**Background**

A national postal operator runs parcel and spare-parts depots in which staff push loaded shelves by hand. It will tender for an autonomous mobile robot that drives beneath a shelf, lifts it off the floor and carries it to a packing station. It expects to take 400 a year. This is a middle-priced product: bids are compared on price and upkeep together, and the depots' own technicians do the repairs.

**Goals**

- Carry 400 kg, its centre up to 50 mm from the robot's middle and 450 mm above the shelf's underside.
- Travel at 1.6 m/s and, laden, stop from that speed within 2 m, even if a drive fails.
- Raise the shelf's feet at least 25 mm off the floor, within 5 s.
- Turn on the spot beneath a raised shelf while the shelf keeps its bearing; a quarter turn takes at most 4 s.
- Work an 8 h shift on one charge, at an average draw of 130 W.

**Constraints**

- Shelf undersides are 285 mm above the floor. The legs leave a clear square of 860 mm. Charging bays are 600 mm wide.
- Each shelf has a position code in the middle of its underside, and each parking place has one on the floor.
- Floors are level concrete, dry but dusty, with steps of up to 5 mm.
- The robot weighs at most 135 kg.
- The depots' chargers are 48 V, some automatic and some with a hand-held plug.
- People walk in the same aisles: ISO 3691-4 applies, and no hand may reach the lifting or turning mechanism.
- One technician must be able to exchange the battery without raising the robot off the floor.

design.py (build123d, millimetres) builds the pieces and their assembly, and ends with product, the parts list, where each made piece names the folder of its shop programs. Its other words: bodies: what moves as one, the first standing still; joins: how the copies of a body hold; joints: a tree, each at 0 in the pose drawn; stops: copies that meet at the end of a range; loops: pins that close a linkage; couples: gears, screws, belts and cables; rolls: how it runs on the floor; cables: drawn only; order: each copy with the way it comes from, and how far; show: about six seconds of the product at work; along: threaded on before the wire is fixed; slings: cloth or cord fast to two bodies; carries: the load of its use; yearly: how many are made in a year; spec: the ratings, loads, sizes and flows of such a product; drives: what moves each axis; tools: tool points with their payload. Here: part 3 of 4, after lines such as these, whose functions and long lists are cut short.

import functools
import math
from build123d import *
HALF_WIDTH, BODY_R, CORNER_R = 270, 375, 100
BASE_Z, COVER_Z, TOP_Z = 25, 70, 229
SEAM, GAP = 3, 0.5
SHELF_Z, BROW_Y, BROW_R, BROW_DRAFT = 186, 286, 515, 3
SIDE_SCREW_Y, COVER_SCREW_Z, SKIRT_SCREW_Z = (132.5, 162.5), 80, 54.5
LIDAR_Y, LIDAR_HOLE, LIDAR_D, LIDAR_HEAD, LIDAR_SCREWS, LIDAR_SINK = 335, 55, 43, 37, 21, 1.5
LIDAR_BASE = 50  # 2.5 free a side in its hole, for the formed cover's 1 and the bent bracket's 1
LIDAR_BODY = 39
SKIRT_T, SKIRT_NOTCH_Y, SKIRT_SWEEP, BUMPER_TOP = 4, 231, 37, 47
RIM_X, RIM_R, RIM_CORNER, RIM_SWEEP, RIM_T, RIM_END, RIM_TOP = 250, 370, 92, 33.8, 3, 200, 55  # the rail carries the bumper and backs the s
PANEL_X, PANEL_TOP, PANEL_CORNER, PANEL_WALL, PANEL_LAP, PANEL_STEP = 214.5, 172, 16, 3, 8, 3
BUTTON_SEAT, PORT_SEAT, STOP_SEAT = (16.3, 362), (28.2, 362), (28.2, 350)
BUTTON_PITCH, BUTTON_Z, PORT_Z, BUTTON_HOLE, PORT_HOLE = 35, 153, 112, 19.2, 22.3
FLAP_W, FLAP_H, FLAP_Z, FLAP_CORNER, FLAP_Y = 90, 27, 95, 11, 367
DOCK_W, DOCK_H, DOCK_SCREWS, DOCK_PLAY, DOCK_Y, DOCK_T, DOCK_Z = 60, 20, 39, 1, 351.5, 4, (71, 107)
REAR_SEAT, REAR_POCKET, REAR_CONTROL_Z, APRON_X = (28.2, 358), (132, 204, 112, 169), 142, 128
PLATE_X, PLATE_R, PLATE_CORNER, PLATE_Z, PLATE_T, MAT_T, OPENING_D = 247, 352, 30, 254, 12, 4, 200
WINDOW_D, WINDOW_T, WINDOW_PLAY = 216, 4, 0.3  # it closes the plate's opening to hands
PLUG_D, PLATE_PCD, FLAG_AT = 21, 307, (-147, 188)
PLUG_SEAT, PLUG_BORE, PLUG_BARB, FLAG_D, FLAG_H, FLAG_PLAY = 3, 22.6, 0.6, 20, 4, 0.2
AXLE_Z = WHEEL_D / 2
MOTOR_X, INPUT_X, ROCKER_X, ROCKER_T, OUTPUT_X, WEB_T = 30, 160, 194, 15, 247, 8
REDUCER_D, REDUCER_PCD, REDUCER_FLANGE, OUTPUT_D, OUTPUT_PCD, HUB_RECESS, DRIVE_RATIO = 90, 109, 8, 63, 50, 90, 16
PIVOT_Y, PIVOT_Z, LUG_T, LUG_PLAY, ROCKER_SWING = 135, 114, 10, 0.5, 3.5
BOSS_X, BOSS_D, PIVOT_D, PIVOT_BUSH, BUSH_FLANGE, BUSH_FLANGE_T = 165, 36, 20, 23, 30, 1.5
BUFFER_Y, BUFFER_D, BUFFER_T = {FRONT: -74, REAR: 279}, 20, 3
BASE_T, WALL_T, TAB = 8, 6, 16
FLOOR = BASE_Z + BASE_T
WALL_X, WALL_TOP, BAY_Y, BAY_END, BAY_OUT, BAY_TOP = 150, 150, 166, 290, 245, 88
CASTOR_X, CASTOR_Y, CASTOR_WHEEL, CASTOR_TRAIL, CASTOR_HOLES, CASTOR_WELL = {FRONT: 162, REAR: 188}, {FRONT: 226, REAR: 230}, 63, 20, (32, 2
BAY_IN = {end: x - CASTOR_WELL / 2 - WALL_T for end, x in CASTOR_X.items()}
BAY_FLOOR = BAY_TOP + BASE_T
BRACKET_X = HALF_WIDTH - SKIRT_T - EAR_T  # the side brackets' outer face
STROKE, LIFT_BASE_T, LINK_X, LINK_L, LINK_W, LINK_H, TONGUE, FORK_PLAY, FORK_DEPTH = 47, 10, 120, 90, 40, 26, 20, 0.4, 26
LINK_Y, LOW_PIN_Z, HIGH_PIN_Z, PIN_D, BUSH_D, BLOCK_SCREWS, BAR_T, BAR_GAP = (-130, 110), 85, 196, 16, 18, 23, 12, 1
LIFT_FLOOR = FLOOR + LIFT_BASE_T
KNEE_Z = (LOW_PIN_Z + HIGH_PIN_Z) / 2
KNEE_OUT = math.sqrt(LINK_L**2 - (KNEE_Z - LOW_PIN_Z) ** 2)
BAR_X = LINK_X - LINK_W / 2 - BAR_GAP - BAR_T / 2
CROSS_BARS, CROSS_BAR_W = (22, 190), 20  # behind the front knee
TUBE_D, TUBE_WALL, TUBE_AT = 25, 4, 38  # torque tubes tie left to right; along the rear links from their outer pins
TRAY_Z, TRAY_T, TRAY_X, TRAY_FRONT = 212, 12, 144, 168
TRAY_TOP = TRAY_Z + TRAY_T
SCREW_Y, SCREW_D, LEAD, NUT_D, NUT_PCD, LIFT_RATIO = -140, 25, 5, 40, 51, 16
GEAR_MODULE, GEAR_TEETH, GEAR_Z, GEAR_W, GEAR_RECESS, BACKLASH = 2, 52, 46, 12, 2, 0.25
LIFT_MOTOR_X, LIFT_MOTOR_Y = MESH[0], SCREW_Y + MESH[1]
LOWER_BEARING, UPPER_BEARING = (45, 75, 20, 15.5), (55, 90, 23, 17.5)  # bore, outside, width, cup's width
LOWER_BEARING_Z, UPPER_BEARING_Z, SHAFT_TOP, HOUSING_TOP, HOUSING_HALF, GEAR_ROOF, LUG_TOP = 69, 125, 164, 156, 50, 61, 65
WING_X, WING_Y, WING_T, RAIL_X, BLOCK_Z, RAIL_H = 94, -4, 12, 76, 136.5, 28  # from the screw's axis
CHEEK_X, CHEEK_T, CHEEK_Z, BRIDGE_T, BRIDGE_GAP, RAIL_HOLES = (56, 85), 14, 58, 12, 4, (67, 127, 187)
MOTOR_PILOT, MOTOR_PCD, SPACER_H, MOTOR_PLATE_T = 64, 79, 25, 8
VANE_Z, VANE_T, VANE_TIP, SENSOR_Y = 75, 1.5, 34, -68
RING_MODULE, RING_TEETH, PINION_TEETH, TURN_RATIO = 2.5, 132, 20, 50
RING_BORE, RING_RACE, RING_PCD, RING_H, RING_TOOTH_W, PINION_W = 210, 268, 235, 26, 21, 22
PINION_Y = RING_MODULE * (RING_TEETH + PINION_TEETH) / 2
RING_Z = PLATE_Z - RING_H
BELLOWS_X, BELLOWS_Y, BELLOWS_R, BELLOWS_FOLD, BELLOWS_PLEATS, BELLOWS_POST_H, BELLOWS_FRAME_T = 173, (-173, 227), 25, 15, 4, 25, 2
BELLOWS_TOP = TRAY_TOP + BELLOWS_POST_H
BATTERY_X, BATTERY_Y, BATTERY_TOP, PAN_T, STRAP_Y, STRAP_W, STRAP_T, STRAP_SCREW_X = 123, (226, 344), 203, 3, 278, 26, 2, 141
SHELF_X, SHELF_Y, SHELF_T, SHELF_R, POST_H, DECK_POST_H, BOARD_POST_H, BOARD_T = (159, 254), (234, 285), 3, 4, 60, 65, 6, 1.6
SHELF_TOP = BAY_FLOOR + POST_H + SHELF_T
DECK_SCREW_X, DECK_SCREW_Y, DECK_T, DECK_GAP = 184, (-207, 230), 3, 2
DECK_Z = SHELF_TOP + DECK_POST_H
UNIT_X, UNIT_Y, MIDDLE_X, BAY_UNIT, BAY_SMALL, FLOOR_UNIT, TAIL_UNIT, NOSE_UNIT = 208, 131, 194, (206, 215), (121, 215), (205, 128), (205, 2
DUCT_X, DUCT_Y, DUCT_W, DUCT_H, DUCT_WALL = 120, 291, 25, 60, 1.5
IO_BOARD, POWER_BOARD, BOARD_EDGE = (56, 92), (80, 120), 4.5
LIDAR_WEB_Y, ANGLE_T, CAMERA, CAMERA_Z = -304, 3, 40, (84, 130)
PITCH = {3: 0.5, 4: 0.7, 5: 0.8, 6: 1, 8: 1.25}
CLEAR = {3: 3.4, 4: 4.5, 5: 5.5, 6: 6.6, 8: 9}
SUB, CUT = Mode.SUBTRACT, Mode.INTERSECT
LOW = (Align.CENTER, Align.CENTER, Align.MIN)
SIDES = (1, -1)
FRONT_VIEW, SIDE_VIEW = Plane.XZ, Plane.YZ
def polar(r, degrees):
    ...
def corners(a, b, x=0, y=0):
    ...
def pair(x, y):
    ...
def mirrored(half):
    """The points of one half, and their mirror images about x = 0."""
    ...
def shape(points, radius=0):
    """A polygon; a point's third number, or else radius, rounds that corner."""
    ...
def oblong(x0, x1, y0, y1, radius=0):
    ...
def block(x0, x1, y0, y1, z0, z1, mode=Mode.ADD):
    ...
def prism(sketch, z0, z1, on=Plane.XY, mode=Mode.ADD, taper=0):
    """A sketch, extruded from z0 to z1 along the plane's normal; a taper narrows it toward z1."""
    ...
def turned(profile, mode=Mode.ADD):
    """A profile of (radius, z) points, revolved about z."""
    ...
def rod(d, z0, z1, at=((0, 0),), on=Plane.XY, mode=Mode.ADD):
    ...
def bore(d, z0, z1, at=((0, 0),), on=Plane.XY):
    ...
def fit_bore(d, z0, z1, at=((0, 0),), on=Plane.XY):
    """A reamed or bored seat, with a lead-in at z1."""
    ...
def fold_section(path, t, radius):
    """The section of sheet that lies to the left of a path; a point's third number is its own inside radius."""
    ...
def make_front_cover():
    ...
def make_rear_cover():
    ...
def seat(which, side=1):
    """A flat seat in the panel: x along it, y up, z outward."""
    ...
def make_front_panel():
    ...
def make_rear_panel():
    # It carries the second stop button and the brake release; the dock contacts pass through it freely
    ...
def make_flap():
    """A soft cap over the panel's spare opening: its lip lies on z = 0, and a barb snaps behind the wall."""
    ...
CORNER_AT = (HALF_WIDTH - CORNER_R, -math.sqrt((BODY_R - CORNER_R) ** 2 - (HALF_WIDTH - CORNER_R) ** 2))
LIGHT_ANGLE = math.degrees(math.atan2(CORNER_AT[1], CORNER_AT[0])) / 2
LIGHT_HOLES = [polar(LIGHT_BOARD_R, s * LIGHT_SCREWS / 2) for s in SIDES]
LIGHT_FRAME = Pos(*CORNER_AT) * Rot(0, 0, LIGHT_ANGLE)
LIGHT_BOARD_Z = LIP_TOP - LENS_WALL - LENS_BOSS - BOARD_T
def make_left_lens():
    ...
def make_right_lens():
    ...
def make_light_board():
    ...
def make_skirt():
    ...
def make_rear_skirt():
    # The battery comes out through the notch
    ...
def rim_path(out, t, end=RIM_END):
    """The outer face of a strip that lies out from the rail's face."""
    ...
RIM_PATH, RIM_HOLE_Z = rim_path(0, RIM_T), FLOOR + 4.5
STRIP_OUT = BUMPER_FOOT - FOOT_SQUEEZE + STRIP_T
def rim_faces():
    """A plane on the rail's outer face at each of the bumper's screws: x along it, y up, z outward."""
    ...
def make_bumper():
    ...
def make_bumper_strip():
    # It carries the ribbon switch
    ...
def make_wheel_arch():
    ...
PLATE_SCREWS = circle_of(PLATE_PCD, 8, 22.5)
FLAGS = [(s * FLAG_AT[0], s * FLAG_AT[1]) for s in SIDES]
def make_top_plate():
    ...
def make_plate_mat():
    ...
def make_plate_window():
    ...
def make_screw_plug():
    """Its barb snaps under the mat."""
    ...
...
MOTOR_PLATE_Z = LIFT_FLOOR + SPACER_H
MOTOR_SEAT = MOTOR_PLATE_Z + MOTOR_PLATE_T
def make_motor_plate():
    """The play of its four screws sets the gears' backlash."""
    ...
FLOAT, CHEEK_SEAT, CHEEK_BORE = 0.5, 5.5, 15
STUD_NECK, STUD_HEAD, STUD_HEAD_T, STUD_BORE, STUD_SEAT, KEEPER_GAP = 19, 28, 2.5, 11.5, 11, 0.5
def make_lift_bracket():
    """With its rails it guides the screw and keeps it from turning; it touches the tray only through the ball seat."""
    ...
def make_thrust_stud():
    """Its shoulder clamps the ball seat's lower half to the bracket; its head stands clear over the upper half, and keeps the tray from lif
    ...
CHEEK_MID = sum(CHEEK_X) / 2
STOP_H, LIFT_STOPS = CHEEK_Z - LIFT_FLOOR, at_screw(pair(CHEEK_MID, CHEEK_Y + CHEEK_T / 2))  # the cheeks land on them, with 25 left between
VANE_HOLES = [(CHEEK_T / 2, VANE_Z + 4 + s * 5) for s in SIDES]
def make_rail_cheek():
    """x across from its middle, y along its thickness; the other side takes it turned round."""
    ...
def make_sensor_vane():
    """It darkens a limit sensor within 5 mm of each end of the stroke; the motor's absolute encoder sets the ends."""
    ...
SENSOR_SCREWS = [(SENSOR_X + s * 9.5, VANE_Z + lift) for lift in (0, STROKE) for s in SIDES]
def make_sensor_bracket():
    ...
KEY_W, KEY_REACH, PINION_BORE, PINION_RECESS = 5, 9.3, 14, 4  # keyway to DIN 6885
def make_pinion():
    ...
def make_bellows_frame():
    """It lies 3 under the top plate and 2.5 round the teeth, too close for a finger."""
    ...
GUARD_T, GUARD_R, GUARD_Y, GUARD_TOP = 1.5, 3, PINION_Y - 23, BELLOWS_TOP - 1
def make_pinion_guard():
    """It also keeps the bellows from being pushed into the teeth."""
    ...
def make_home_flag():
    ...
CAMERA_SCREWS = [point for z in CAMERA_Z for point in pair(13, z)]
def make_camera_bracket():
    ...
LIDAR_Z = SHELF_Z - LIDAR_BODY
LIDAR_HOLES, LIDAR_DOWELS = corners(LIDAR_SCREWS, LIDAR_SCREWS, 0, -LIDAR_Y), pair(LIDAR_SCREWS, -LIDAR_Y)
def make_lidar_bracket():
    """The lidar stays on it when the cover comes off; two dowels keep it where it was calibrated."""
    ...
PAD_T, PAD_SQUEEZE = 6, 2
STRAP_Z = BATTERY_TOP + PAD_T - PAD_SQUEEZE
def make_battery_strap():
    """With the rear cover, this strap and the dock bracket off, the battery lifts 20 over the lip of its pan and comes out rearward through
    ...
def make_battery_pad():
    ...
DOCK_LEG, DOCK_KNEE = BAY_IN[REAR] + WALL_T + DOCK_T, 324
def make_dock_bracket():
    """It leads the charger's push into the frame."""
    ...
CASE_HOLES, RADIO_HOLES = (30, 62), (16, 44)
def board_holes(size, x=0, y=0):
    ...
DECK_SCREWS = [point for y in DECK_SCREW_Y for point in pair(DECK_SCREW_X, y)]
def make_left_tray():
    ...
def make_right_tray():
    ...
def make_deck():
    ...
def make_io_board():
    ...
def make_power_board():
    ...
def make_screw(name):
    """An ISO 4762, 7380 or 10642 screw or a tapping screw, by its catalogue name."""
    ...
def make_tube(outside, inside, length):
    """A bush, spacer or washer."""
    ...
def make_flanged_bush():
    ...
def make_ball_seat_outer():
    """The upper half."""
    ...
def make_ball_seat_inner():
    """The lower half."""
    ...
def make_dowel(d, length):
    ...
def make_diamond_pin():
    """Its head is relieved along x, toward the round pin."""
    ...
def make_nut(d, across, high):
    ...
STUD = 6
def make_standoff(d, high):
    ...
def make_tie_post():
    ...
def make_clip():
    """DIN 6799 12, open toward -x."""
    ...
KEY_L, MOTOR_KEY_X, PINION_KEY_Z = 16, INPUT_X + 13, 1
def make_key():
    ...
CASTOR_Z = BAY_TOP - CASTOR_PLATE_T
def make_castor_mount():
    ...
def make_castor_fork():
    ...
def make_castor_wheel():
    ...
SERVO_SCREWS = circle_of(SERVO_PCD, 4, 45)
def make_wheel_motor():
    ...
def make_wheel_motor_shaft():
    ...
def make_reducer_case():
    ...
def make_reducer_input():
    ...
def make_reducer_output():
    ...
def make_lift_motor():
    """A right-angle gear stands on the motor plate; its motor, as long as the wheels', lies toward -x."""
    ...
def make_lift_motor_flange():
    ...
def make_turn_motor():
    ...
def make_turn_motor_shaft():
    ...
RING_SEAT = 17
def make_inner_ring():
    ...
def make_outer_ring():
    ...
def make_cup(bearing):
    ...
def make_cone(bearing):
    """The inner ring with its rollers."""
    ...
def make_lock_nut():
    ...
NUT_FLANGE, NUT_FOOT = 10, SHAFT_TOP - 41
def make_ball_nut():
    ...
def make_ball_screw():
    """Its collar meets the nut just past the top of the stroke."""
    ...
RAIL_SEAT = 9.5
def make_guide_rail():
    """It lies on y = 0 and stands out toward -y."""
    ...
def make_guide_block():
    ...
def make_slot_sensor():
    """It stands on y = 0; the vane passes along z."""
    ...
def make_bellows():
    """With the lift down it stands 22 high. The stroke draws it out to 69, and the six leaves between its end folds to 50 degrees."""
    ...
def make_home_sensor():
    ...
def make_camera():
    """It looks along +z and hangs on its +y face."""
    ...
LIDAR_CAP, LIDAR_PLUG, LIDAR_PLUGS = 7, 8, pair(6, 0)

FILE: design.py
def make_lidar():
    with BuildPart() as p:
        prism(shape(corners(LIDAR_BASE / 2, LIDAR_BASE / 2), 2.5), -LIDAR_BODY, 0)
        bore(CLEAR[3], -LIDAR_BODY, 0, corners(LIDAR_SCREWS, LIDAR_SCREWS))
        bore(6, -LIDAR_SINK, 0, corners(LIDAR_SCREWS, LIDAR_SCREWS))
        fit_bore(3.03, 6 - LIDAR_BODY, -LIDAR_BODY, pair(LIDAR_SCREWS, 0))
        rod(10, -LIDAR_BODY - LIDAR_PLUG, -LIDAR_BODY, LIDAR_PLUGS)
    return p.part


def make_lidar_window():
    with BuildPart() as p:
        r, top = LIDAR_D / 2, LIDAR_HEAD - LIDAR_CAP
        turned([(0, 0), (r + 2, 0), (r + 2, 0.5), (r, 2.5, 2), (r - 1.5, top), (0, top)])
    return p.part


def make_lidar_cap():
    r = LIDAR_D / 2 - 0.7
    with BuildPart() as p:
        turned([(0, 0), (r, 0), (r, LIDAR_CAP - 1.5, 0.8), (r / 2, LIDAR_CAP + 2, 20), (0, LIDAR_CAP + 2)])
    return p.part


CONTROL_DEPTH, PANEL_NUT = 24, 3


def make_push_button():
    with BuildPart() as p:
        turned([(0, 4), (8, 3.6, 1), (8.3, 2.2), (9.8, 2.2), (11, 1), (11, 0), (9.5, 0), (9.5, -14), (7, -14), (7, -CONTROL_DEPTH), (0, -CONTROL_DEPTH)])
    return p.part


def make_sounder():
    with BuildPart() as p:
        turned([(0, 4.5), (8, 4.5), (8, 4), (8.6, 4), (8.6, 4.5), (10.3, 4.5), (11, 3.8), (11, 0), (9.5, 0), (9.5, -14), (7, -14), (7, -CONTROL_DEPTH), (0, -CONTROL_DEPTH)])
    return p.part


STOP_NECK = 13


def make_stop_button():
    with BuildPart() as p:
        turned([(0, STOP_NECK), (9, STOP_NECK), (9, 9), (13, 9), (14, 8), (14, 0), (11, 0), (11, -14), (9.5, -14), (9.5, -CONTROL_DEPTH), (0, -CONTROL_DEPTH)])
    return p.part


def make_stop_head():
    with BuildPart() as p:
        turned([(0, 0), (14, 0), (15, 1), (15, 11, 4), (7, 13.5, 15), (0, 13.5)])
    return p.part


def make_debugging_port():
    with BuildPart() as p:
        turned([(0, 9), (5, 9, 20), (12.5, 7, 2.5), (12.5, 2.5), (11.5, 2.5), (11.5, 2), (13.5, 2), (13.5, 0), (11, 0), (11, -14), (9.5, -14), (9.5, -CONTROL_DEPTH), (0, -CONTROL_DEPTH)])
        rod(3, 8, 9.6)  # the cap's rivet
        prism(oblong(-4, 4, -15, -10, 2), 3, 5)  # and the tab that it is pulled by
    return p.part


def make_charging_socket():
    with BuildPart() as p:
        turned([(0, 2), (5, 2), (5, 13), (8.5, 13), (9.5, 12), (9.5, 10.5), (12.5, 10.5), (13.5, 9.5), (13.5, 0), (11, 0), (11, -14), (9.5, -14), (9.5, -CONTROL_DEPTH), (0, -CONTROL_DEPTH)])
        block(-1.5, 1.5, 7, 14, 10.5, 13, SUB)  # the plug's keyway
    return p.part


DOCK_FLANGE = FLAP_Y - PANEL_WALL - GAP - DOCK_Y


def make_dock_contacts():
    """It bears on its bracket at z = 0; the pilot in the middle is the last to make and the first to break."""
    nose = FLAP_Y + 1 - DOCK_Y
    with BuildPart() as p:
        prism(shape(corners(DOCK_SCREWS + 5, DOCK_H / 2 + 2), 6), 0, DOCK_FLANGE)
        prism(shape(corners(DOCK_W / 2, DOCK_H / 2), 4), 0, nose)
        prism(oblong(-3, 3, -7, 7, 2), 0, nose + 1)
        for s in SIDES:
            prism(oblong(s * 8, s * 26, -7, 7, 2), 0, nose + 2)
        bore(4, 0, 9, pair(DOCK_SCREWS, 0))
    return p.part


RIBBON_Z, RIBBON_T = (FLOOR - 1.5, FLOOR + 7.5), 8


def make_ribbon_switch():
    """It follows its strip round both corners to the bumper's ends."""
    with BuildPart() as p:
        prism(fold_section(rim_path(STRIP_OUT + RIBBON_T, RIBBON_T), RIBBON_T, 0), *RIBBON_Z)
        block(-BODY_R, BODY_R, -2 * BODY_R, -SKIRT_NOTCH_Y - GAP, 0, COVER_Z, CUT)
        rod(4.8, RIM_R - RIM_T, RIM_R + STRIP_OUT + 1, [(0, RIM_HOLE_Z)], FRONT_VIEW)  # the grommet of its lead
    return p.part


DUCT_FEET = pair(DUCT_SCREW[0], -DUCT_Y)


def make_duct():
    """A slotted wiring duct, which takes the cables across in front of the lift."""
    with BuildPart() as p:
        block(-DUCT_X, DUCT_X, -DUCT_W / 2, DUCT_W / 2, 0, DUCT_H)
        block(-DUCT_X, DUCT_X, DUCT_WALL - DUCT_W / 2, DUCT_W / 2 - DUCT_WALL, DUCT_WALL, DUCT_H, SUB)
        with Locations((0, 0, 10)), GridLocations(20, 0, 11, 1):
            Box(8, DUCT_W, DUCT_H, align=LOW, mode=SUB)
        bore(CLEAR[4], 0, DUCT_WALL, pair(DUCT_SCREW[0], 0))
    return p.part


# Sockets of the electronics, as (x, y, z, way): each keyed plug leaves along its way
TO_X, TO_Y, TO_Z, FROM_X, FROM_Y, FROM_Z = (1, 0, 0), (0, 1, 0), (0, 0, 1), (-1, 0, 0), (0, -1, 0), (0, 0, -1)
CASE, BAY_CASE, RADIO_CASE, RESISTOR_CASE, CONNECTOR_CASE, CONNECTOR_H, SOCKET_H = (42, 54), (29, 35), (24, 36), (20, 28), (15, 27), 27, 3
CONVERTER_H = 34


def on_ends(half, front, rear):
    """Sockets on the two ends of a case, each by its name with its x and z."""
    return {name: (x, s * half[1], z, way) for s, way, named in ((-1, FROM_Y, front), (1, TO_Y, rear)) for name, (x, z) in named.items()}


DRIVE_SOCKETS = on_ends(CASE, {"bus 2": (-30, 35), "encoder 1": (-10, 35), "motor 1": (10, 35), "bus 1": (30, 35)},
                        {"encoder 2": (-30, 35), "motor 2": (-10, 35), "speed": (10, 35), "safety": (30, 35), "resistor": (-30, 15), "plus": (10, 15), "minus": (30, 15)})
COMPUTER_SOCKETS = on_ends(CASE, {"bus": (-30, 35), "supply": (-14, 35), "shelf camera": (2, 35), "floor camera": (18, 35), "radio": (0, 11)}, {"lidar": (8, 13), "debugging port": (-12, 13)})
RADIO_SOCKETS = on_ends(RADIO_CASE, {"data": (UNIT_X - MIDDLE_X, 11)}, {})
SAFETY_SOCKETS = on_ends(BAY_CASE, {"lidar": (-18, 14), "coil": (-18, 32), "ribbon 1": (0, 14), "IO board": (0, 32), "pilot": (18, 14), "drive 2": (18, 32)},
                         {"front": (-18, 14), "rear": (18, 14), "ribbon 2": (0, 14), "drive 1": (18, 32), "speed 1": (0, 32), "speed 2": (-18, 32)})
CONTACTOR_SOCKETS = on_ends(BAY_CASE, {"drive 1 plus": (18, 16), "drive 1 minus": (0, 16), "drive 2 plus": (0, 36), "drive 2 minus": (-18, 36), "coil": (18, 36)},
                            {"plus": (-18, 16), "minus": (-18, 36), "precharge": (18, 36)})
CONVERTER_SOCKETS = {name: (x, 0, CONVERTER_H, TO_Z) for name, x in (("in", -14), ("out", 14))}
RESISTOR_SOCKETS = on_ends(RESISTOR_CASE, {"leads": (11, 16)}, {})
CONNECTOR_SOCKETS = {k: (x, y, CONNECTOR_H, TO_Z) for k, (y, x) in enumerate((y, x) for y in (-21, -7, 7, 21) for x in (-7, 7))}
CONNECTOR_SOCKETS |= on_ends(CONNECTOR_CASE, {"IO board": (-7, 21)}, {"safety": (7, 21)})
NOSE_CASE = (16, 35)
NOSE_SOCKETS = {k: (x, y, CONNECTOR_H, TO_Z) for k, (y, x) in enumerate((y, x) for y in (-26, -13, 0, 13, 26) for x in (-7.5, 7.5))}
NOSE_SOCKETS |= on_ends(NOSE_CASE, {"safety": (7.5, 21), "Ethernet": (-7.5, 21)}, {"IO board": (-7.5, 21), "charging": (7.5, 21)})
BATTERY_SOCKETS = {name: (-BATTERY_X, y, 188, FROM_X) for name, y in (("auxiliary", 238), ("charge port", 255), ("bus", 304))}
# The main plug goes in under the right tray; it is 48 long, and has more than that behind it to be pulled
MAIN_PLUG, MAIN_PLUG_AT, MAIN_PLUG_NOSE, MAIN_POLES = (48, 32, 16), (246, 142), 10, {"plus": -8, "minus": 8}


def socket_blocks(sockets, size=(12, 10)):
    for *at, way in sockets.values():
        with Locations(Plane(tuple(at), z_dir=way).location):
            Box(*size, 2 * SOCKET_H)

def make_case(half, high, holes, screw, sockets, fins=0):
    """A controller or converter on its flange."""
    reach = max(y for x, y in holes) + 5
    with BuildPart() as p:
        prism(shape(corners(half[0], reach), 4), 0, 3)
        prism(shape(corners(*half), 3), 0, high)
        if fins:
            with Locations((0, 0, high)), GridLocations(2 * half[0] / (fins + 1), 0, fins, 1):
                Box(half[0] / (fins + 1), 3 * half[1], 10, mode=SUB)
        socket_blocks(sockets)
        bore(CLEAR[screw], 0, 3, holes)
    return p.part


def make_radio():
    with BuildPart() as p:
        add(make_case(RADIO_CASE, 20, corners(*RADIO_HOLES), 3, RADIO_SOCKETS))
        for s in SIDES:
            rod(9, 20, 58, [(17, s * 13)])
    return p.part


def main_plug_section(grow=0):
    """One corner is cut off, so that it goes in one way only."""
    (y, z), a, b = MAIN_PLUG_AT, MAIN_PLUG[1] / 2 + grow, MAIN_PLUG[2] / 2 + grow
    return shape([(y - a, z - b), (y + a, z - b), (y + a, z + b - 3), (y + a - 3, z + b), (y - a, z + b)], 1)


def make_battery():
    """65 cells 21700 of 5 Ah, 13 in series, lie in two layers of 4 x 9 places, 203 x 90 x 148; the 38 left at the plugs' end hold BMS and breaker."""
    y0, y1 = BATTERY_Y
    with BuildPart() as p:
        prism(shape(mirrored([(BATTERY_X, y0 + GAP), (BATTERY_X, y1 - 28), (BATTERY_X - 28, y1 - GAP)]), 4), FLOOR + PAN_T, BATTERY_TOP)
        chamfer([e for f in p.faces().filter_by(Plane.XY) for e in f.edges()], 2.5)
        socket_blocks(BATTERY_SOCKETS, (16, 14))
        prism(main_plug_section(-1.5), -BATTERY_X - 1, MAIN_PLUG_NOSE - BATTERY_X, SIDE_VIEW, SUB)
    return p.part


def make_battery_plug():
    with BuildPart() as p:
        prism(main_plug_section(), -BATTERY_X - MAIN_PLUG[0], -BATTERY_X, SIDE_VIEW)
        prism(main_plug_section(-1.48), -BATTERY_X, MAIN_PLUG_NOSE - BATTERY_X - 0.5, SIDE_VIEW)  # its contacts grip
    return p.part


# Where each copy stands


def facing(point, way):
    """A screw's place: the point under its head, and the way that the head looks."""
    return Plane(tuple(point), z_dir=way).location


def upright(points, z):
    return [Pos(x, y, z) for x, y in points]


def hanging(points, z):
    return [Pos(x, y, z) * Rot(180, 0, 0) for x, y in points]


def lengthwise(x, t, way=1, y=0):
    """A plate of thickness t, upright about x, its first axis along way * y."""
    return Plane((x - way * t / 2, y, 0), x_dir=(0, way, 0), z_dir=(way, 0, 0)).location


def crosswise(y, t, way):
    return Plane((0, y + way * t / 2, 0), x_dir=(way, 0, 0), z_dir=(0, -way, 0)).location


def each(frames, places):
    return [frame * place for frame in frames for place in places]


ENDS = [Pos(), Rot(0, 0, 180)]
AXLES = each(ENDS, [Pos(0, 0, AXLE_Z) * SIDE_VIEW.location])
MOTORS = [AXLES[0], AXLES[1] * Rot(0, 0, 180)]
LINKS = [(s, y) for y in LINK_Y for s in SIDES]
RISE = math.degrees(math.atan2(KNEE_Z - LOW_PIN_Z, KNEE_OUT))
LOW_PINS, KNEES, HIGH_PINS = ([(s * LINK_X, y + out, z) for s, y in LINKS] for out, z in ((0, LOW_PIN_Z), (KNEE_OUT, KNEE_Z), (0, HIGH_PIN_Z)))
SCREW_AT, LIFT_MOTOR_AT = Pos(0, SCREW_Y), Pos(LIFT_MOTOR_X, LIFT_MOTOR_Y)
DRIVE_GEAR_AT = LIFT_MOTOR_AT * Rot(0, 0, 180 / GEAR_TEETH)
PINION_AT = Pos(0, PINION_Y, RING_Z) * Rot(0, 0, 180 / PINION_TEETH)
KEYS = [*each(AXLES, [Pos(0, 0, MOTOR_KEY_X)]), PINION_AT * Pos(0, 0, PINION_KEY_Z)]
LIGHTS = each(ENDS, [LIGHT_FRAME, Pos(-CORNER_AT[0], CORNER_AT[1]) * Rot(0, 0, 180 - LIGHT_ANGLE)])
POWER, RESET, MODE, SOUNDER = (seat(BUTTON_SEAT, s).location * Pos(e * BUTTON_PITCH / 2, BUTTON_Z) for s in (-1, 1) for e in (-1, 1))
CHARGE, DEBUG = (seat(PORT_SEAT, s).location * Pos(0, PORT_Z) for s in (-1, 1))
REAR_STOP, RELEASE = (ENDS[1] * seat(REAR_SEAT, s).location * Pos(0, REAR_CONTROL_Z) for s in (-1, 1))
STOPS, PUSH_BUTTONS = [seat(STOP_SEAT, -1).location * Pos(0, BUTTON_Z), REAR_STOP], [POWER, RESET, MODE, RELEASE]
DOCK = ENDS[1] * FRONT_VIEW.offset(DOCK_Y).location * Pos(0, FLAP_Z)
DRIVES = each(ENDS, [Pos(UNIT_X, UNIT_Y, SHELF_TOP)])
COMPUTER = Pos(UNIT_X, -UNIT_Y, SHELF_TOP) * Rot(0, 0, 180)
RADIO = Pos(MIDDLE_X, 0, SHELF_TOP)
SAFETY, CONTACTOR = upright(pair(BAY_UNIT[0], -BAY_UNIT[1]), BAY_FLOOR)
RESISTOR = Pos(BAY_SMALL[0], -BAY_SMALL[1], BAY_FLOOR)
CONVERTER_12, CONVERTER_24 = each(upright(pair(FLOOR_UNIT[0], -FLOOR_UNIT[1]), FLOOR), [Rot(0, 0, 90)])
NOSE_CONNECTOR, TAIL_CONNECTOR = Pos(NOSE_UNIT[0], -NOSE_UNIT[1], FLOOR) * Rot(0, 0, 90), Pos(*TAIL_UNIT, SHELF_TOP) * Rot(0, 0, 90)
IO_AT, POWER_AT = Pos(-MIDDLE_X, 0, SHELF_TOP + BOARD_POST_H), Pos(-UNIT_X, UNIT_Y, SHELF_TOP + BOARD_POST_H)
BOARD_POSTS = board_holes(IO_BOARD, -MIDDLE_X) + board_holes(POWER_BOARD, -UNIT_X, UNIT_Y)
TRAY_POSTS = [(sx * x, end * y) for sx, end in QUARTERS for x, y in POSTS[end]]
LIFT_TIES = [*LIFT_GRIPS, (-LIFT_GRIPS[1][0], LIFT_GRIPS[1][1])]
GRIPS = upright(TIE_POSTS, LIFT_FLOOR) + [Pos(x, y, BAY_FLOOR) * Rot(0, 0, 90) for x, y in LIFT_TIES]
PIN_PAIRS = [(LIFT_DOWELS, BASE_Z), (at_screw(HOUSING_DOWELS), LIFT_FLOOR - 8), (RING_DOWELS, TRAY_TOP - 8), *[(points, LIFT_FLOOR - 8) for points in BLOCK_DOWELS]]
HOME_TIP = PLATE_Z - 2.5


def pin_place(point):
    """A pin's head bears on the outer cheek of its fork."""
    x, y, z = point
    s = math.copysign(1, x)
    return Plane((x + s * LINK_W / 2, y, z), x_dir=FROM_Y, z_dir=(s, 0, 0)).location


def link_place(point, degrees):
    return Plane(point, x_dir=(0, *polar(1, degrees)), z_dir=(math.copysign(1, point[0]), 0, 0)).location


def bush_place(point, length):
    return facing((point[0] - length / 2, *point[1:]), TO_X)


ROCKER_PINS = [(s * ROCKER_MID, PIVOT_Y, PIVOT_Z) for s in SIDES]
PIVOT_PINS = [Plane((s * LUGS_OUT, PIVOT_Y, PIVOT_Z), x_dir=TO_Y, z_dir=(s, 0, 0)).location for s in SIDES]
LOWER_LINKS, UPPER_LINKS = [link_place(point, RISE) for point in LOW_PINS], [link_place(point, 180 - RISE) for point in KNEES]
HINGE_PINS = [pin_place(point) for point in LOW_PINS + HIGH_PINS]
KNEE_PINS = [pin_place(point) for point in KNEES]

PLACES = {
    "Side wall": [lengthwise(s * WALL_X, WALL_T) for s in SIDES],
    "Front cross rib": [crosswise(-BAY_Y, WALL_T, -s) for s in SIDES],
    "End wall": [lengthwise(sx * (BAY_IN[end] + WALL_T / 2), WALL_T, end) for sx, end in QUARTERS],
    "Bay plate": each(ENDS, [Pos(0, 0, BAY_TOP), Pos(0, 0, BAY_FLOOR) * Rot(0, 180, 0)]),
    "Pivot lug": [lengthwise(s * x, LUG_T, y=PIVOT_Y) for s in SIDES for x in LUG_X],
    "Rear cross rib": [crosswise(BAY_Y, WALL_T, s) for s in SIDES],
    "Ledge gusset": [crosswise(GUSSET_Y, WALL_T, s) for s in SIDES],
    "Side bracket": [lengthwise(sx * (BRACKET_X - WALL_T / 2), WALL_T, sy) for sx, sy in QUARTERS],
    "Castor": upright(CASTORS, 0),
    "Castor wheel": [facing((x, y + CASTOR_TRAIL, CASTOR_WHEEL / 2), TO_X) for x, y in CASTORS],
    "Rocker": [lengthwise(s * ROCKER_MID, ROCKER_T) for s in SIDES],
    "Rocker boss": [facing((s * ROCKER_X, PIVOT_Y, PIVOT_Z), (-s, 0, 0)) for s in SIDES],
    "Rocker bush": [facing((s * x, PIVOT_Y, PIVOT_Z), (s * way, 0, 0)) for s in SIDES for x, way in ((REDUCER_SEAT, 1), (BOSS_X, -1))],
    "Buffer": [place for end, y in BUFFER_Y.items() for place in upright(pair(ROCKER_MID, y), BUFFER_Z[end])],
    "Torque tube": [Pos(0, LINK_Y[1], z) * Pos(0, *polar(TUBE_AT, angle)) for z, angle in ((LOW_PIN_Z, RISE), (HIGH_PIN_Z, -RISE))],
    "Lower pivot block": [lengthwise(s * LINK_X, TONGUE, y=y) * Pos(0, LIFT_FLOOR) for s, y in LINKS],
    "Upper pivot block": [lengthwise(s * LINK_X, TONGUE, y=y) * Pos(0, TRAY_Z) * Rot(0, 0, 180) for s, y in LINKS],
    "Link bush": [bush_place(point, TONGUE) for point in LOW_PINS + KNEES + HIGH_PINS],
    "Bar bush": [bush_place((math.copysign(BAR_X, x), y, z), BAR_T) for x, y, z in KNEES],
    "Clip": [place * Pos(0, 0, -grip - CLIP_T) for places, grip in ((HINGE_PINS, PIN_GRIP), (KNEE_PINS, KNEE_GRIP)) for place in places],
    "Side bar": [lengthwise(s * BAR_X, BAR_T, y=KNEES[0][1]) * Pos(0, KNEE_Z) for s in SIDES],
    "Rail cheek": [Pos(s * CHEEK_MID, SCREW_Y + CHEEK_Y + (1 - s) * CHEEK_T / 2) * end for s, end in zip(SIDES, ENDS)],
    "Camera": [Pos(0, 0, CAMERA_Z[0]) * Rot(0, 180, 0), Pos(0, 0, CAMERA_Z[1])],
}

# Screws by their job: the catalogue name, and the places. Each is locked with medium thread locker, or by a nylon patch where it touches ABS or PC
SCREWS = {
    "Castor screw": ("ISO4762 M6x12", [place for x, y in CASTORS for place in hanging(corners(*CASTOR_HOLES, x, y), CASTOR_Z)]),
    "Pivot screw": ("ISO7380 M4x10", each(PIVOT_PINS, [Pos(PIN_SCREW, 0, PIVOT_HEAD_T)])),
    "Motor screw": ("ISO4762 M5x16", each(AXLES, hanging(SERVO_SCREWS, INPUT_X - 8))),
    "Reducer screw": ("ISO4762 M5x20", each(AXLES, upright(REDUCER_SCREWS, REDUCER_SEAT + REDUCER_FLANGE))),
    "Hub screw": ("ISO4762 M6x16", each(AXLES, upright(OUTPUT_SCREWS, OUTPUT_X + WEB_T))),
    "Disc screw": ("ISO4762 M4x10", each(AXLES, upright(DISC_SCREWS, HALF_WIDTH - 4))),
    "Lift base screw": ("ISO7380 M8x16", hanging(LIFT_BOLTS, BASE_Z)),
    "Lower block screw": ("ISO4762 M6x20", upright(BLOCK_HOLES, LIFT_FLOOR + LOW_FOOT)),
    "Upper block screw": ("ISO10642 M6x20", upright(BLOCK_HOLES, TRAY_TOP)),
    "Housing screw": ("ISO4762 M6x30", upright(at_screw(HOUSING_SCREWS), LUG_TOP)),
    "Dust ring screw": ("ISO4762 M4x10", upright(at_screw(DUST_SCREWS), HOUSING_TOP + DUST_T)),
    "Shaft gear screw": ("ISO4762 M4x16", hanging(at_screw(SHAFT_SCREWS), GEAR_Z + 4)),
    "Nut screw": ("ISO4762 M6x16", upright(at_screw(NUT_SCREWS), SHAFT_TOP + NUT_FLANGE)),
    "Lift motor screw": ("ISO4762 M4x16", hanging(at_motor(MOTOR_SCREWS), MOTOR_PLATE_Z)),
    "Drive gear screw": ("ISO4762 M5x12", each([DRIVE_GEAR_AT], hanging(FLANGE_SCREWS, GEAR_Z + 5))),
    "Spacer screw": ("ISO4762 M6x40", upright(at_motor(SPACERS), MOTOR_SEAT)),
    "Rail screw": ("ISO4762 M4x20", [facing((s * RAIL_X, SCREW_Y + CHEEK_Y - RAIL_SEAT, z), FROM_Y) for s in SIDES for z in RAIL_HOLES]),
    "Guide screw": ("ISO4762 M4x16", [facing((x, SCREW_Y + WING_Y - WING_T, z), FROM_Y) for x, z in GUIDE_SCREWS]),
    "Cheek screw": ("ISO4762 M8x20", upright(at_screw(pair(*CHEEK_SCREW)), BRIDGE_Z + CHEEK_SEAT)),
    "Spindle screw": ("ISO4762 M6x30", [Pos(0, SCREW_Y, BALL_Z + STUD_SEAT)]),
    "Vane screw": ("ISO7380 M3x8", [facing((CHEEK_X[0] - VANE_T, SCREW_Y + CHEEK_Y + y, z), FROM_X) for y, z in VANE_HOLES]),
    "Sensor screw": ("ISO7380 M3x6", [facing((x, SENSOR_Y - 3, z), FROM_Y) for x, z in SENSOR_SCREWS]),
    "Foot screw": ("ISO4762 M4x10", upright(SENSOR_FEET, LIFT_FLOOR + ANGLE_T) + upright(CAMERA_FEET, LIFT_FLOOR + ANGLE_T)),
    "Camera screw": ("ISO7380 M3x8", [facing((x, CAMERA / 2 + ANGLE_T, z), TO_Y) for x, z in CAMERA_SCREWS]),
    "Turn motor screw": ("ISO10642 M5x16", upright(TURN_MOTOR_SCREWS, TRAY_TOP)),
    "Pinion screw": ("ISO7380 M5x12", [PINION_AT * Pos(0, 0, PINION_W - PINION_RECESS + 2)]),
    "Guard screw": ("ISO7380 M3x6", [facing((s * (TONGUE_X + GUARD_T), y, TRAY_Z + z), (s, 0, 0)) for s in SIDES for y, z in GUARD_HOLES]),
    "Bellows screw": ("ISO7380 M3x8", upright(BELLOWS_POSTS, BELLOWS_TOP + BELLOWS_FRAME_T)),
    "Ring screw": ("ISO4762 M8x25", upright(RING_SCREWS, TRAY_TOP + RING_SEAT)),
    "Plate screw": ("ISO10642 M8x25", upright(PLATE_SCREWS, PLATE_Z + PLATE_T - PLUG_SEAT)),
    "Flag screw": ("ISO10642 M5x8", upright(FLAGS, PLATE_Z + PLATE_T - PLUG_SEAT)),
    "Lidar bracket screw": ("ISO4762 M5x10", upright(LIDAR_FEET, FLOOR + ANGLE_T)),
    "Bumper screw": ("ISO7380 M4x8", each(ENDS, [face.location * hanging([(0, RIM_HOLE_Z)], -RIM_T)[0] for face in rim_faces()])),
    "Strap screw": ("ISO4762 M5x10", upright(pair(STRAP_SCREW_X, STRAP_Y), BAY_FLOOR + STRAP_T)),
    "Bay screw": ("ISO4762 M4x10", each([CONVERTER_12, CONVERTER_24, SAFETY, CONTACTOR], upright(BAY_EARS, 3)) + each([RESISTOR], upright(SMALL_EARS, 3)) + each([NOSE_CONNECTOR], upright(NOSE_EARS, 3))),
    "Duct screw": ("ISO7380 M4x8", upright(DUCT_FEET, BAY_FLOOR + DUCT_WALL)),
    "Connector screw": ("ISO7380 M4x8", each([TAIL_CONNECTOR], upright(SMALL_EARS, 3))),
    "Tray screw": ("ISO7380 M4x8", upright(TRAY_POSTS, SHELF_TOP)),
    "Case screw": ("ISO7380 M3x6", each([*DRIVES, COMPUTER], upright(corners(*CASE_HOLES), 3)) + each([RADIO], upright(corners(*RADIO_HOLES), 3))),
    "Board screw": ("ISO7380 M3x6", upright(BOARD_POSTS, SHELF_TOP + BOARD_POST_H + BOARD_T)),
    "Deck screw": ("ISO7380 M3x8", upright(DECK_SCREWS, DECK_Z + DECK_T)),
    "Light screw": ("TAPPING 2.2x6.5", each(LIGHTS, hanging(LIGHT_HOLES, LIGHT_BOARD_Z))),
    "Dock screw": ("ISO7380 M4x10", each([DOCK], hanging(pair(DOCK_SCREWS, 0), -DOCK_T))),
    "Dock bracket screw": ("ISO4762 M5x10", [facing((s * DOCK_LEG, y, z), (s, 0, 0)) for s in SIDES for y, z in DOCK_FEET]),
    "Skirt screw": ("ISO10642 M5x12", [facing((sx * HALF_WIDTH, sy * y, SKIRT_SCREW_Z), (sx, 0, 0)) for sx, sy in QUARTERS for y in SIDE_SCREW_Y]),
    "Cover screw": ("ISO10642 M5x12", [facing((sx * HALF_WIDTH, sy * y, COVER_SCREW_Z), (sx, 0, 0)) for sx, sy in QUARTERS for y in SIDE_SCREW_Y]),
    "Lidar screw": ("ISO4762 M3x45", upright(LIDAR_HOLES, SHELF_Z - LIDAR_SINK)),
}


def placed(places, part):
    return [place * part for place in places]


def screws(job):
    name, places = SCREWS[job]
    return placed(places, make_screw(name))


if __name__ == "__main__":
    rails = pair(RAIL_X, SCREW_Y + CHEEK_Y)
    low_bearing = SCREW_AT * Pos(0, 0, LOWER_CUP_TOP) * Rot(180, 0, 0)
    high_bearing = SCREW_AT * Pos(0, 0, UPPER_BEARING_Z)
    behind_panel = [Pos(0, 0, -PANEL_WALL - PANEL_NUT)]
    assembly = Compound(children=[
        Pos(0, 0, BASE_Z) * make_base_plate(),  # Base plate-1
        *placed(PLACES["Side wall"], make_side_wall()),  # Side wall
        *placed(PLACES["Rear cross rib"], make_rear_cross_rib()),  # Rear cross rib
        *placed(PLACES["Front cross rib"], make_front_cross_rib()),  # Front cross rib
        *placed(PLACES["End wall"][:2], make_rear_end_wall()),  # Rear end wall
        *placed(PLACES["End wall"][2:], make_end_wall()),  # End wall
        *placed(PLACES["Bay plate"][:2], make_rear_ledge()),  # Rear ledge
        *placed(PLACES["Ledge gusset"], make_ledge_gusset()),  # Ledge gusset
        *placed(PLACES["Bay plate"][2:], make_front_castor_plate()),  # Front castor plate
        *placed(PLACES["Pivot lug"], make_pivot_lug()),  # Pivot lug
        *placed(PLACES["Side bracket"], make_side_bracket()),  # Side bracket
        *placed(ENDS, make_bumper_rail()),  # Bumper rail
        Pos() * make_battery_pan(),  # Battery pan-1
        *placed(PLACES["Castor"], make_castor_mount()),  # Castor mount
        *placed(PLACES["Castor"], make_castor_fork()),  # Castor fork
        *placed(PLACES["Castor wheel"], make_castor_wheel()),  # Castor wheel
        *placed(PLACES["Rocker"], make_rocker()),  # Rocker
        *placed(PLACES["Rocker boss"], make_rocker_boss()),  # Rocker boss
        *placed(upright(CASTORS[:2], BAY_TOP), make_rear_castor_plate()),  # Rear castor plate
        *placed(PLACES["Rocker bush"], make_flanged_bush()),  # Rocker bush
        *placed(PIVOT_PINS, make_pivot_pin()),  # Pivot pin
        *placed(PLACES["Buffer"], make_buffer()),  # Buffer
        *placed(MOTORS, make_wheel_motor()),  # Wheel motor
        *placed(AXLES, make_wheel_motor_shaft()),  # Wheel motor shaft
        *placed(AXLES, make_reducer_case()),  # Reducer case
        *placed(AXLES, make_reducer_input()),  # Reducer input
        *placed(AXLES, make_reducer_output()),  # Reducer output
        *placed(AXLES, make_wheel_hub()),  # Wheel hub
        *placed(AXLES, make_tyre()),  # Tyre
        *placed(AXLES, make_wheel_disc()),  # Wheel disc
        Pos(0, 0, FLOOR) * make_lift_base(),  # Lift base-1
        *placed([Pos(*a, z) for (a, b), z in PIN_PAIRS], make_dowel(6, 16)),  # Dowel
        *placed([Plane((*b, z), x_dir=Vector(a) - Vector(b), z_dir=TO_Z).location for (a, b), z in PIN_PAIRS], make_diamond_pin()),  # Diamond pin
        *placed(PLACES["Lower pivot block"], make_lower_pivot_block()),  # Lower pivot block
        *placed(PLACES["Upper pivot block"], make_upper_pivot_block()),  # Upper pivot block
        *placed(LOWER_LINKS[:2], make_lower_link()),  # Lower link
        *placed(UPPER_LINKS[:2], make_upper_link()),  # Upper link
        *placed(LOWER_LINKS[2:], make_rear_lower_link()),  # Rear lower link
        *placed(UPPER_LINKS[2:], make_rear_upper_link()),  # Rear upper link
        *placed(PLACES["Torque tube"], make_torque_tube()),  # Torque tube
        *placed(PLACES["Side bar"], make_side_bar()),  # Side bar
        *placed([Pos(0, KNEES[0][1] + y, KNEE_Z) for y in CROSS_BARS], make_cross_bar()),  # Cross bar
        *placed(PLACES["Link bush"], make_tube(BUSH_D, PIN_D, TONGUE)),  # Link bush
        *placed(PLACES["Bar bush"], make_tube(BUSH_D, PIN_D, BAR_T)),  # Bar bush
        *placed(HINGE_PINS, make_hinge_pin()),  # Hinge pin
        *placed(KNEE_PINS, make_knee_pin()),  # Knee pin
        *placed(PLACES["Clip"], make_clip()),  # Clip
        SCREW_AT * make_lift_housing(),  # Lift housing-1
        low_bearing * make_cup(LOWER_BEARING),  # Lower bearing cup-1
        low_bearing * make_cone(LOWER_BEARING),  # Lower bearing cone-1
        high_bearing * make_cup(UPPER_BEARING),  # Upper bearing cup-1
        high_bearing * make_cone(UPPER_BEARING),  # Upper bearing cone-1
        SCREW_AT * make_hollow_shaft(),  # Hollow shaft-1
        SCREW_AT * Pos(0, 0, THREAD_Z) * make_lock_nut(),  # Lock nut-1
        SCREW_AT * Pos(0, 0, GEAR_ROOF) * make_lower_dust_ring(),  # Lower dust ring-1
        SCREW_AT * Pos(0, 0, HOUSING_TOP) * make_upper_dust_ring(),  # Upper dust ring-1
        SCREW_AT * make_shaft_gear(),  # Shaft gear-1
        SCREW_AT * make_ball_nut(),  # Ball nut-1
        SCREW_AT * make_ball_screw(),  # Ball screw-1
        DRIVE_GEAR_AT * make_drive_gear(),  # Drive gear-1
        LIFT_MOTOR_AT * make_lift_motor(),  # Lift gearmotor-1
        DRIVE_GEAR_AT * make_lift_motor_flange(),  # Lift gearmotor flange-1
        LIFT_MOTOR_AT * Pos(0, 0, MOTOR_PLATE_Z) * make_motor_plate(),  # Motor plate-1
        *placed(upright(at_motor(SPACERS), LIFT_FLOOR), make_tube(12, 6.4, SPACER_H)),  # Motor spacer
        *placed(upright(LIFT_STOPS, LIFT_FLOOR), make_standoff(6, STOP_H)),  # Lift stop
        SCREW_AT * Pos(0, 0, BRIDGE_Z) * make_lift_bracket(),  # Lift bracket-1
        *placed(PLACES["Rail cheek"], make_rail_cheek()),  # Rail cheek
        *placed(upright(rails, 0), make_guide_rail()),  # Guide rail
        *placed(upright(rails, BLOCK_Z), make_guide_block()),  # Guide block
        lengthwise(SENSOR_X, VANE_T, y=SCREW_Y + CHEEK_Y) * make_sensor_vane(),  # Sensor vane-1
        Pos() * make_sensor_bracket(),  # Sensor bracket-1
        *placed([Pos(SENSOR_X, SENSOR_Y, VANE_Z + lift) for lift in (0, STROKE)], make_slot_sensor()),  # Limit sensor
        Pos(0, 0, TRAY_Z) * make_lift_tray(),  # Lift tray-1
        Pos(0, SCREW_Y, BALL_Z) * make_ball_seat_outer(),  # Ball seat outer ring-1
        Pos(0, SCREW_Y, BALL_Z) * make_ball_seat_inner(),  # Ball seat inner ring-1
        Pos(0, SCREW_Y, BALL_Z) * make_thrust_stud(),  # Thrust stud-1
        Pos(0, PINION_Y) * make_turn_motor(),  # Turntable gearmotor-1
        PINION_AT * make_turn_motor_shaft(),  # Turntable gearmotor shaft-1
        *placed(KEYS, make_key()),  # Key
        PINION_AT * make_pinion(),  # Pinion-1
        PINION_AT * Pos(0, 0, PINION_W - PINION_RECESS) * make_tube(20, 5.3, 2),  # Pinion washer-1
        Pos(0, 0, TRAY_TOP) * make_inner_ring(),  # Slewing inner ring-1
        Pos(0, 0, RING_Z) * make_outer_ring(),  # Slewing outer ring-1
        Pos(*FLAG_AT, HOME_TIP) * make_home_sensor(),  # Home sensor-1

        *placed([Pos(*FLAG_AT, z) for z in (TRAY_TOP, TRAY_Z - 4)], make_nut(12, 17, 4)),  # Sensor nut
        Pos(0, 0, PLATE_Z) * make_top_plate(),  # Top plate-1
        Pos(0, 0, PLATE_Z + PLATE_T) * make_plate_mat(),  # Plate mat-1
        Pos(0, 0, PLATE_Z + PLATE_T - WINDOW_T) * make_plate_window(),  # Plate window-1
        *placed(upright(FLAGS, PLATE_Z), make_home_flag()),  # Home flag
        *placed(upright(PLATE_SCREWS + FLAGS, PLATE_Z + PLATE_T - PLUG_SEAT), make_screw_plug()),  # Screw plug
        *placed(GRIPS, make_tie_post()),  # Cable grip
        Pos() * make_camera_bracket(),  # Camera bracket-1
        *placed(PLACES["Camera"], make_camera()),  # Code camera
        Pos() * make_lidar_bracket(),  # Lidar bracket-1
        *placed(upright(LIDAR_DOWELS, LIDAR_Z - ANGLE_T), make_dowel(3, 8)),  # Lidar dowel
        Pos(0, -LIDAR_Y, SHELF_Z) * make_lidar(),  # Lidar-1
        Pos(0, -LIDAR_Y, SHELF_Z) * make_lidar_window(),  # Lidar window-1
        Pos(0, -LIDAR_Y, SHELF_Z + LIDAR_HEAD - LIDAR_CAP) * make_lidar_cap(),  # Lidar cap-1
        Pos() * make_battery(),  # Battery-1
        Pos() * make_battery_plug(),  # Battery plug-1
        Pos(0, STRAP_Y, STRAP_Z - PAD_T) * make_battery_pad(),  # Battery pad-1
        Pos(0, STRAP_Y) * make_battery_strap(),  # Battery strap-1
        CONVERTER_12 * make_case(BAY_CASE, CONVERTER_H, BAY_EARS, 4, CONVERTER_SOCKETS, 6),  # Converter 12 V-1
        CONVERTER_24 * make_case(BAY_CASE, CONVERTER_H, BAY_EARS, 4, CONVERTER_SOCKETS, 6),  # Converter 24 V-1
        CONTACTOR * make_case(BAY_CASE, 52, BAY_EARS, 4, CONTACTOR_SOCKETS),  # Contactor-1
        SAFETY * make_case(BAY_CASE, 45, BAY_EARS, 4, SAFETY_SOCKETS),  # Safety controller-1
        RESISTOR * make_case(RESISTOR_CASE, 26, SMALL_EARS, 4, RESISTOR_SOCKETS, 5),  # Braking resistor-1
        NOSE_CONNECTOR * make_case(NOSE_CASE, CONNECTOR_H, NOSE_EARS, 4, NOSE_SOCKETS),  # Nose connector-1
        TAIL_CONNECTOR * make_case(CONNECTOR_CASE, CONNECTOR_H, SMALL_EARS, 4, CONNECTOR_SOCKETS),  # Cover connector-1
        Pos(0, -DUCT_Y, BAY_FLOOR) * make_duct(),  # Wiring duct-1
        *placed(upright(TRAY_POSTS, BAY_FLOOR), make_standoff(4, POST_H)),  # Tray post
        ENDS[0] * make_left_tray(),  # Left tray-1
        ENDS[1] * make_right_tray(),  # Right tray-1
        *placed(DRIVES, make_case(CASE, 48, corners(*CASE_HOLES), 3, DRIVE_SOCKETS, 9)),  # Servo drive
        COMPUTER * make_case(CASE, 44, corners(*CASE_HOLES), 3, COMPUTER_SOCKETS, 11),  # Computer-1
        RADIO * make_radio(),  # Radio-1
        *placed(upright(BOARD_POSTS, SHELF_TOP), make_standoff(3, BOARD_POST_H)),  # Board post
        IO_AT * make_io_board(),  # IO board-1
        POWER_AT * make_power_board(),  # Power board-1
        *placed(upright(DECK_SCREWS, SHELF_TOP), make_standoff(3, DECK_POST_H)),  # Deck post
        Pos(0, 0, DECK_Z) * make_deck(),  # Deck-1
        Pos() * make_pinion_guard(),  # Pinion guard-1
        Pos() * make_bellows(),  # Bellows-1
        Pos(0, 0, BELLOWS_TOP) * make_bellows_frame(),  # Bellows frame-1
        *placed(upright(BELLOWS_POSTS, TRAY_TOP), make_standoff(3, BELLOWS_POST_H)),  # Bellows post
        *placed(ENDS, make_bumper_strip()),  # Bumper strip
        *placed(ENDS, make_ribbon_switch()),  # Ribbon switch
        *placed(ENDS, make_bumper()),  # Bumper
        *placed(AXLES, make_wheel_arch()),  # Wheel arch
        ENDS[0] * make_skirt(),  # Skirt-1
        ENDS[1] * make_rear_skirt(),  # Rear skirt-1
        ENDS[0] * make_front_cover(),  # Front cover-1
        ENDS[1] * make_rear_cover(),  # Rear cover-1
        ENDS[0] * make_front_panel(),  # Front panel-1
        ENDS[1] * make_rear_panel(),  # Rear panel-1
        FRONT_VIEW.offset(FLAP_Y).location * make_flap(),  # Flap-1
        *placed(ENDS, make_left_lens()),  # Left lens
        *placed(ENDS, make_right_lens()),  # Right lens
        *placed(each(LIGHTS, [Pos(0, 0, LIGHT_BOARD_Z)]), make_light_board()),  # Light board
        *placed(PUSH_BUTTONS, make_push_button()),  # Push button
        SOUNDER * make_sounder(),  # Sounder-1
        *placed(STOPS, make_stop_button()),  # Stop button
        *placed(each(STOPS, [Pos(0, 0, STOP_NECK)]), make_stop_head()),  # Stop button head
        DEBUG * make_debugging_port(),  # Debugging port-1
        CHARGE * make_charging_socket(),  # Charging socket-1
        *placed(each([*PUSH_BUTTONS, SOUNDER], behind_panel), make_nut(19, 22, PANEL_NUT)),  # Button nut
        *placed(each([*STOPS, DEBUG, CHARGE], behind_panel), make_nut(22, 25, PANEL_NUT)),  # Socket nut
        Pos() * make_dock_bracket(),  # Dock bracket-1
        DOCK * make_dock_contacts(),  # Dock contacts-1
        *screws("Castor screw"),  # Castor screw
        *screws("Pivot screw"),  # Pivot screw
        *screws("Motor screw"),  # Motor screw
        *screws("Reducer screw"),  # Reducer screw
        *screws("Hub screw"),  # Hub screw
        *screws("Disc screw"),  # Disc screw
        *screws("Lift base screw"),  # Lift base screw
        *screws("Lower block screw"),  # Lower block screw
        *screws("Upper block screw"),  # Upper block screw
        *screws("Housing screw"),  # Housing screw
        *screws("Dust ring screw"),  # Dust ring screw
        *screws("Shaft gear screw"),  # Shaft gear screw
        *screws("Nut screw"),  # Nut screw
        *screws("Lift motor screw"),  # Lift motor screw
        *screws("Drive gear screw"),  # Drive gear screw
        *screws("Spacer screw"),  # Spacer screw
        *screws("Rail screw"),  # Rail screw
        *screws("Guide screw"),  # Guide screw
        *screws("Cheek screw"),  # Cheek screw
        *screws("Spindle screw"),  # Spindle screw
        *screws("Vane screw"),  # Vane screw
        *screws("Sensor screw"),  # Sensor screw
        *screws("Foot screw"),  # Foot screw
        *screws("Camera screw"),  # Camera screw
        *screws("Turn motor screw"),  # Turn motor screw
        *screws("Pinion screw"),  # Pinion screw
        *screws("Guard screw"),  # Guard screw
        *screws("Bellows screw"),  # Bellows screw
        *screws("Ring screw"),  # Ring screw
        *screws("Plate screw"),  # Plate screw
        *screws("Flag screw"),  # Flag screw
        *screws("Lidar bracket screw"),  # Lidar bracket screw
        *screws("Bumper screw"),  # Bumper screw
        *screws("Strap screw"),  # Strap screw
        *screws("Bay screw"),  # Bay screw
        *screws("Duct screw"),  # Duct screw
        *screws("Connector screw"),  # Connector screw
        *screws("Tray screw"),  # Tray screw
        *screws("Case screw"),  # Case screw
        *screws("Board screw"),  # Board screw
        *screws("Deck screw"),  # Deck screw
        *screws("Light screw"),  # Light screw
        *screws("Dock screw"),  # Dock screw
        *screws("Dock bracket screw"),  # Dock bracket screw
        *screws("Skirt screw"),  # Skirt screw
        *screws("Cover screw"),  # Cover screw
        *screws("Lidar screw"),  # Lidar screw
    ])


def copies(name, *numbers):
    """Copies by their numbers; of screws, all of them if none is given."""
    return [f"{name}-{k}" for k in numbers or range(1, len(SCREWS[name][1]) + 1)]


def some(name, count):
    return copies(name, *range(1, count + 1))


def share(job, k, parts=2):
    """The screws of the k-th of several like places."""
    count = len(SCREWS[job][1]) // parts
    return copies(job)[(k - 1) * count:k * count]


def made(material, finish):
    return {"material": material, "finish": finish}


def thread(d, pitch, start, end, male=False):
    return {"male": male, "d": d, "pitch": pitch, "from": list(start), "to": list(end)}


def taps(d, points, z0, z1):
    return [thread(d, PITCH[d], (x, y, z0), (x, y, z1)) for x, y in points]


def side_taps(d, points, y0, y1):
    return [thread(d, PITCH[d], (x, y0, z), (x, y1, z)) for x, z in points]


def bought(name, finish, grams=None, threads=(), material=None):
    given = {"bought": name, "finish": finish, "grams": grams, "threads": list(threads), "material": material}
    return {key: value for key, value in given.items() if value}


def panel_thread(d):
    return [thread(d, 1, (0, 0, 0), (0, 0, -14), True)]


def standoff(d, high):
    threads = [thread(d, PITCH[d], (0, 0, 0), (0, 0, -STUD), True), *taps(d, [(0, 0)], high, high - min(high - 1, 10))]
    return bought(f"hex standoff M{d} x {high}, male-female", "zinc steel", threads=threads, material="steel")


STEEL, ALUMINIUM, SHEET, TOUGH = "mild steel S235", "aluminium 6061-T6", "aluminium 5052-H32", "alloy steel 42CrMo4"
BLACK, GREY, YELLOW = "#1c1c1e paint", "#45474b plastic", "#e3c81e paint"
FRAME = {"Base plate": 1, "Side wall": 2, "Front cross rib": 2, "Rear cross rib": 2, "End wall": 2, "Rear end wall": 2, "Front castor plate": 2, "Rear ledge": 2, "Pivot lug": 4, "Side bracket": 4, "Bumper rail": 2, "Battery pan": 1}
MADE = {
    **{name: made(STEEL, BLACK) for name in [*FRAME, "Skirt", "Rear skirt", "Lift tray", "Side bar", "Cross bar", "Rocker", "Rocker boss", "Rear castor plate", "Rear lower link", "Rear upper link", "Torque tube"]},
    **{name: made(STEEL, "zinc steel") for name in ("Lower link", "Upper link", "Lower pivot block", "Upper pivot block", "Bumper strip", "Dock bracket")},
    **{name: made("steel DC01", "zinc steel") for name in ("Sensor vane", "Sensor bracket", "Camera bracket", "Lidar bracket", "Pinion guard", "Battery strap")},
    **{name: made("free-cutting steel 11SMnPb30", finish) for name, finish in (("Thrust stud", "blackened steel"), ("Home flag", "zinc steel"))},
    **{name: made(ALUMINIUM, "aluminium") for name in ("Lift base", "Lift housing", "Lift bracket", "Rail cheek", "Motor plate", "Lower dust ring", "Wheel hub")},
    **{name: made(SHEET, "aluminium") for name in ("Left tray", "Right tray", "Upper dust ring")},
    **{name: made(ALUMINIUM, BLACK) for name in ("Top plate", "Wheel disc")},
    **{name: made("case-hardening steel 16MnCr5", "blackened steel") for name in ("Shaft gear", "Drive gear", "Pinion", "Hinge pin", "Knee pin", "Pivot pin")},
    **{name: made("ABS", YELLOW) for name in ("Front cover", "Rear cover")},
    **{name: made("ABS", GREY) for name in ("Front panel", "Rear panel", "Wheel arch")},
    **{name: made("PC", "#62e03c plastic") for name in ("Left lens", "Right lens")},
    **{name: made("FR4", "green plastic") for name in ("IO board", "Power board", "Light board")},
    "Hollow shaft": made(TOUGH, "blackened steel"),
    **{name: made(SHEET, BLACK) for name in ("Deck", "Bellows frame")},
    "Buffer": made("rubber NBR", "black rubber"),  # 90 Shore A: it gives 0.4 under the laden robot, and the tyre has 1 left in its arch
    "Battery pad": made("foam", "black rubber"),  # closed-cell EPDM, squeezed by a third
    "Bumper": made("rubber EPDM", "#222325 rubber"),
    "Plate mat": made("rubber NBR", "#39393b rubber"),
    "Plate window": made("PC", "#c9d3d8 plastic"),  # clear
    "Tyre": made("rubber", "#e08a2e rubber"),  # cast polyurethane, 93 Shore A
    "Flap": made("TPE", GREY),
    "Screw plug": made("HDPE", "#85858a plastic"),
    "Ledge gusset": made(STEEL, BLACK),
}

WHEEL_MOTOR = "servo motor 48 V 400 W 1.27 N m 3000 rpm, 60 frame, with safety-rated sin/cos encoder and 1.5 N m brake"
REDUCER = "planetary reducer size 90, 16:1, flange output, sealed bearings, 4 kN radial"
LIFT_MOTOR = f"servo gearmotor 48 V 400 W, 60 frame, right-angle planetary {LIFT_RATIO}:1, output 18 N m at 187 rpm, with absolute encoder and a brake of 24 N m at the output"
TURN_MOTOR = f"servo gearmotor 48 V 200 W, planetary {TURN_RATIO}:1, output 28 N m at 60 rpm, with absolute encoder and a brake of 40 N m at the output"
SLEWING_RING = "four-point slewing bearing 210 x 335 x 30, sealed, 132 outer teeth module 2.5"
CASTOR = "swivel castor 63 mm, polyurethane, 200 kg"
BALL_SCREW = "ball screw 2505 with flanged nut, ends machined"
GUIDE = "profile rail size 15 x 136 with carriage"
LIDAR = "2D lidar scanner 24 V 4 W, Ethernet, with switchable protective fields and two field outputs"
BALL_SEAT_NAME = "spherical plain thrust bearing GE15-AW, maintenance-free, 15 x 42 x 15"  # 600 mm2 of liner: 7 MPa under the rated load, 30 at the drive's limit
STOP = "emergency stop button 22 mm, 30 mm head, 2 NC, 24 V"
BOUGHT = {
    **{job: {"bought": name, "finish": "blackened steel" if job == "Disc screw" else "zinc steel"} for job, (name, places) in SCREWS.items()},
    "Castor mount": bought(CASTOR, "zinc steel", 250),
    "Castor fork": bought(CASTOR, "zinc steel", 280),
    "Castor wheel": bought(CASTOR, "#e08a2e rubber", 170),
    **{name: bought(f"wrapped bronze bush, PTFE lined, 16 x 18 x {length}", "bronze", material="phosphor bronze") for name, length in (("Link bush", TONGUE), ("Bar bush", BAR_T))},
    "Rocker bush": bought("wrapped bronze flanged bush, PTFE lined, 20 x 23 x 16.5, flange 30", "bronze", material="phosphor bronze"),
    **{f"Ball seat {ring} ring": bought(BALL_SEAT_NAME, "steel", grams) for ring, grams in (("outer", 65), ("inner", 55))},
    "Wheel motor": bought(WHEEL_MOTOR, "black paint", 1450),
    "Wheel motor shaft": bought(WHEEL_MOTOR, "steel", 350),
    "Reducer case": bought(REDUCER, "aluminium", 2100, taps(5, SERVO_SCREWS, INPUT_X, INPUT_X + 10)),
    "Reducer input": bought(REDUCER, "steel", 200),
    "Reducer output": bought(REDUCER, "steel", 550, taps(6, OUTPUT_SCREWS, OUTPUT_X, OUTPUT_X - 11)),
    "Dowel": {"bought": "ISO2338 6x16"},
    "Diamond pin": bought("diamond locating pin 6 x 16, hardened and ground", "steel", material="steel"),
    "Lidar dowel": {"bought": "ISO2338 3x8"},
    "Clip": {"bought": "DIN6799 12"},
    **{f"{end} bearing {ring}": bought(f"tapered roller bearing {number}", "steel", grams) for end, number, masses in (("Lower", 32009, (110, 230)), ("Upper", 32011, (180, 380))) for ring, grams in zip(("cup", "cone"), masses)},
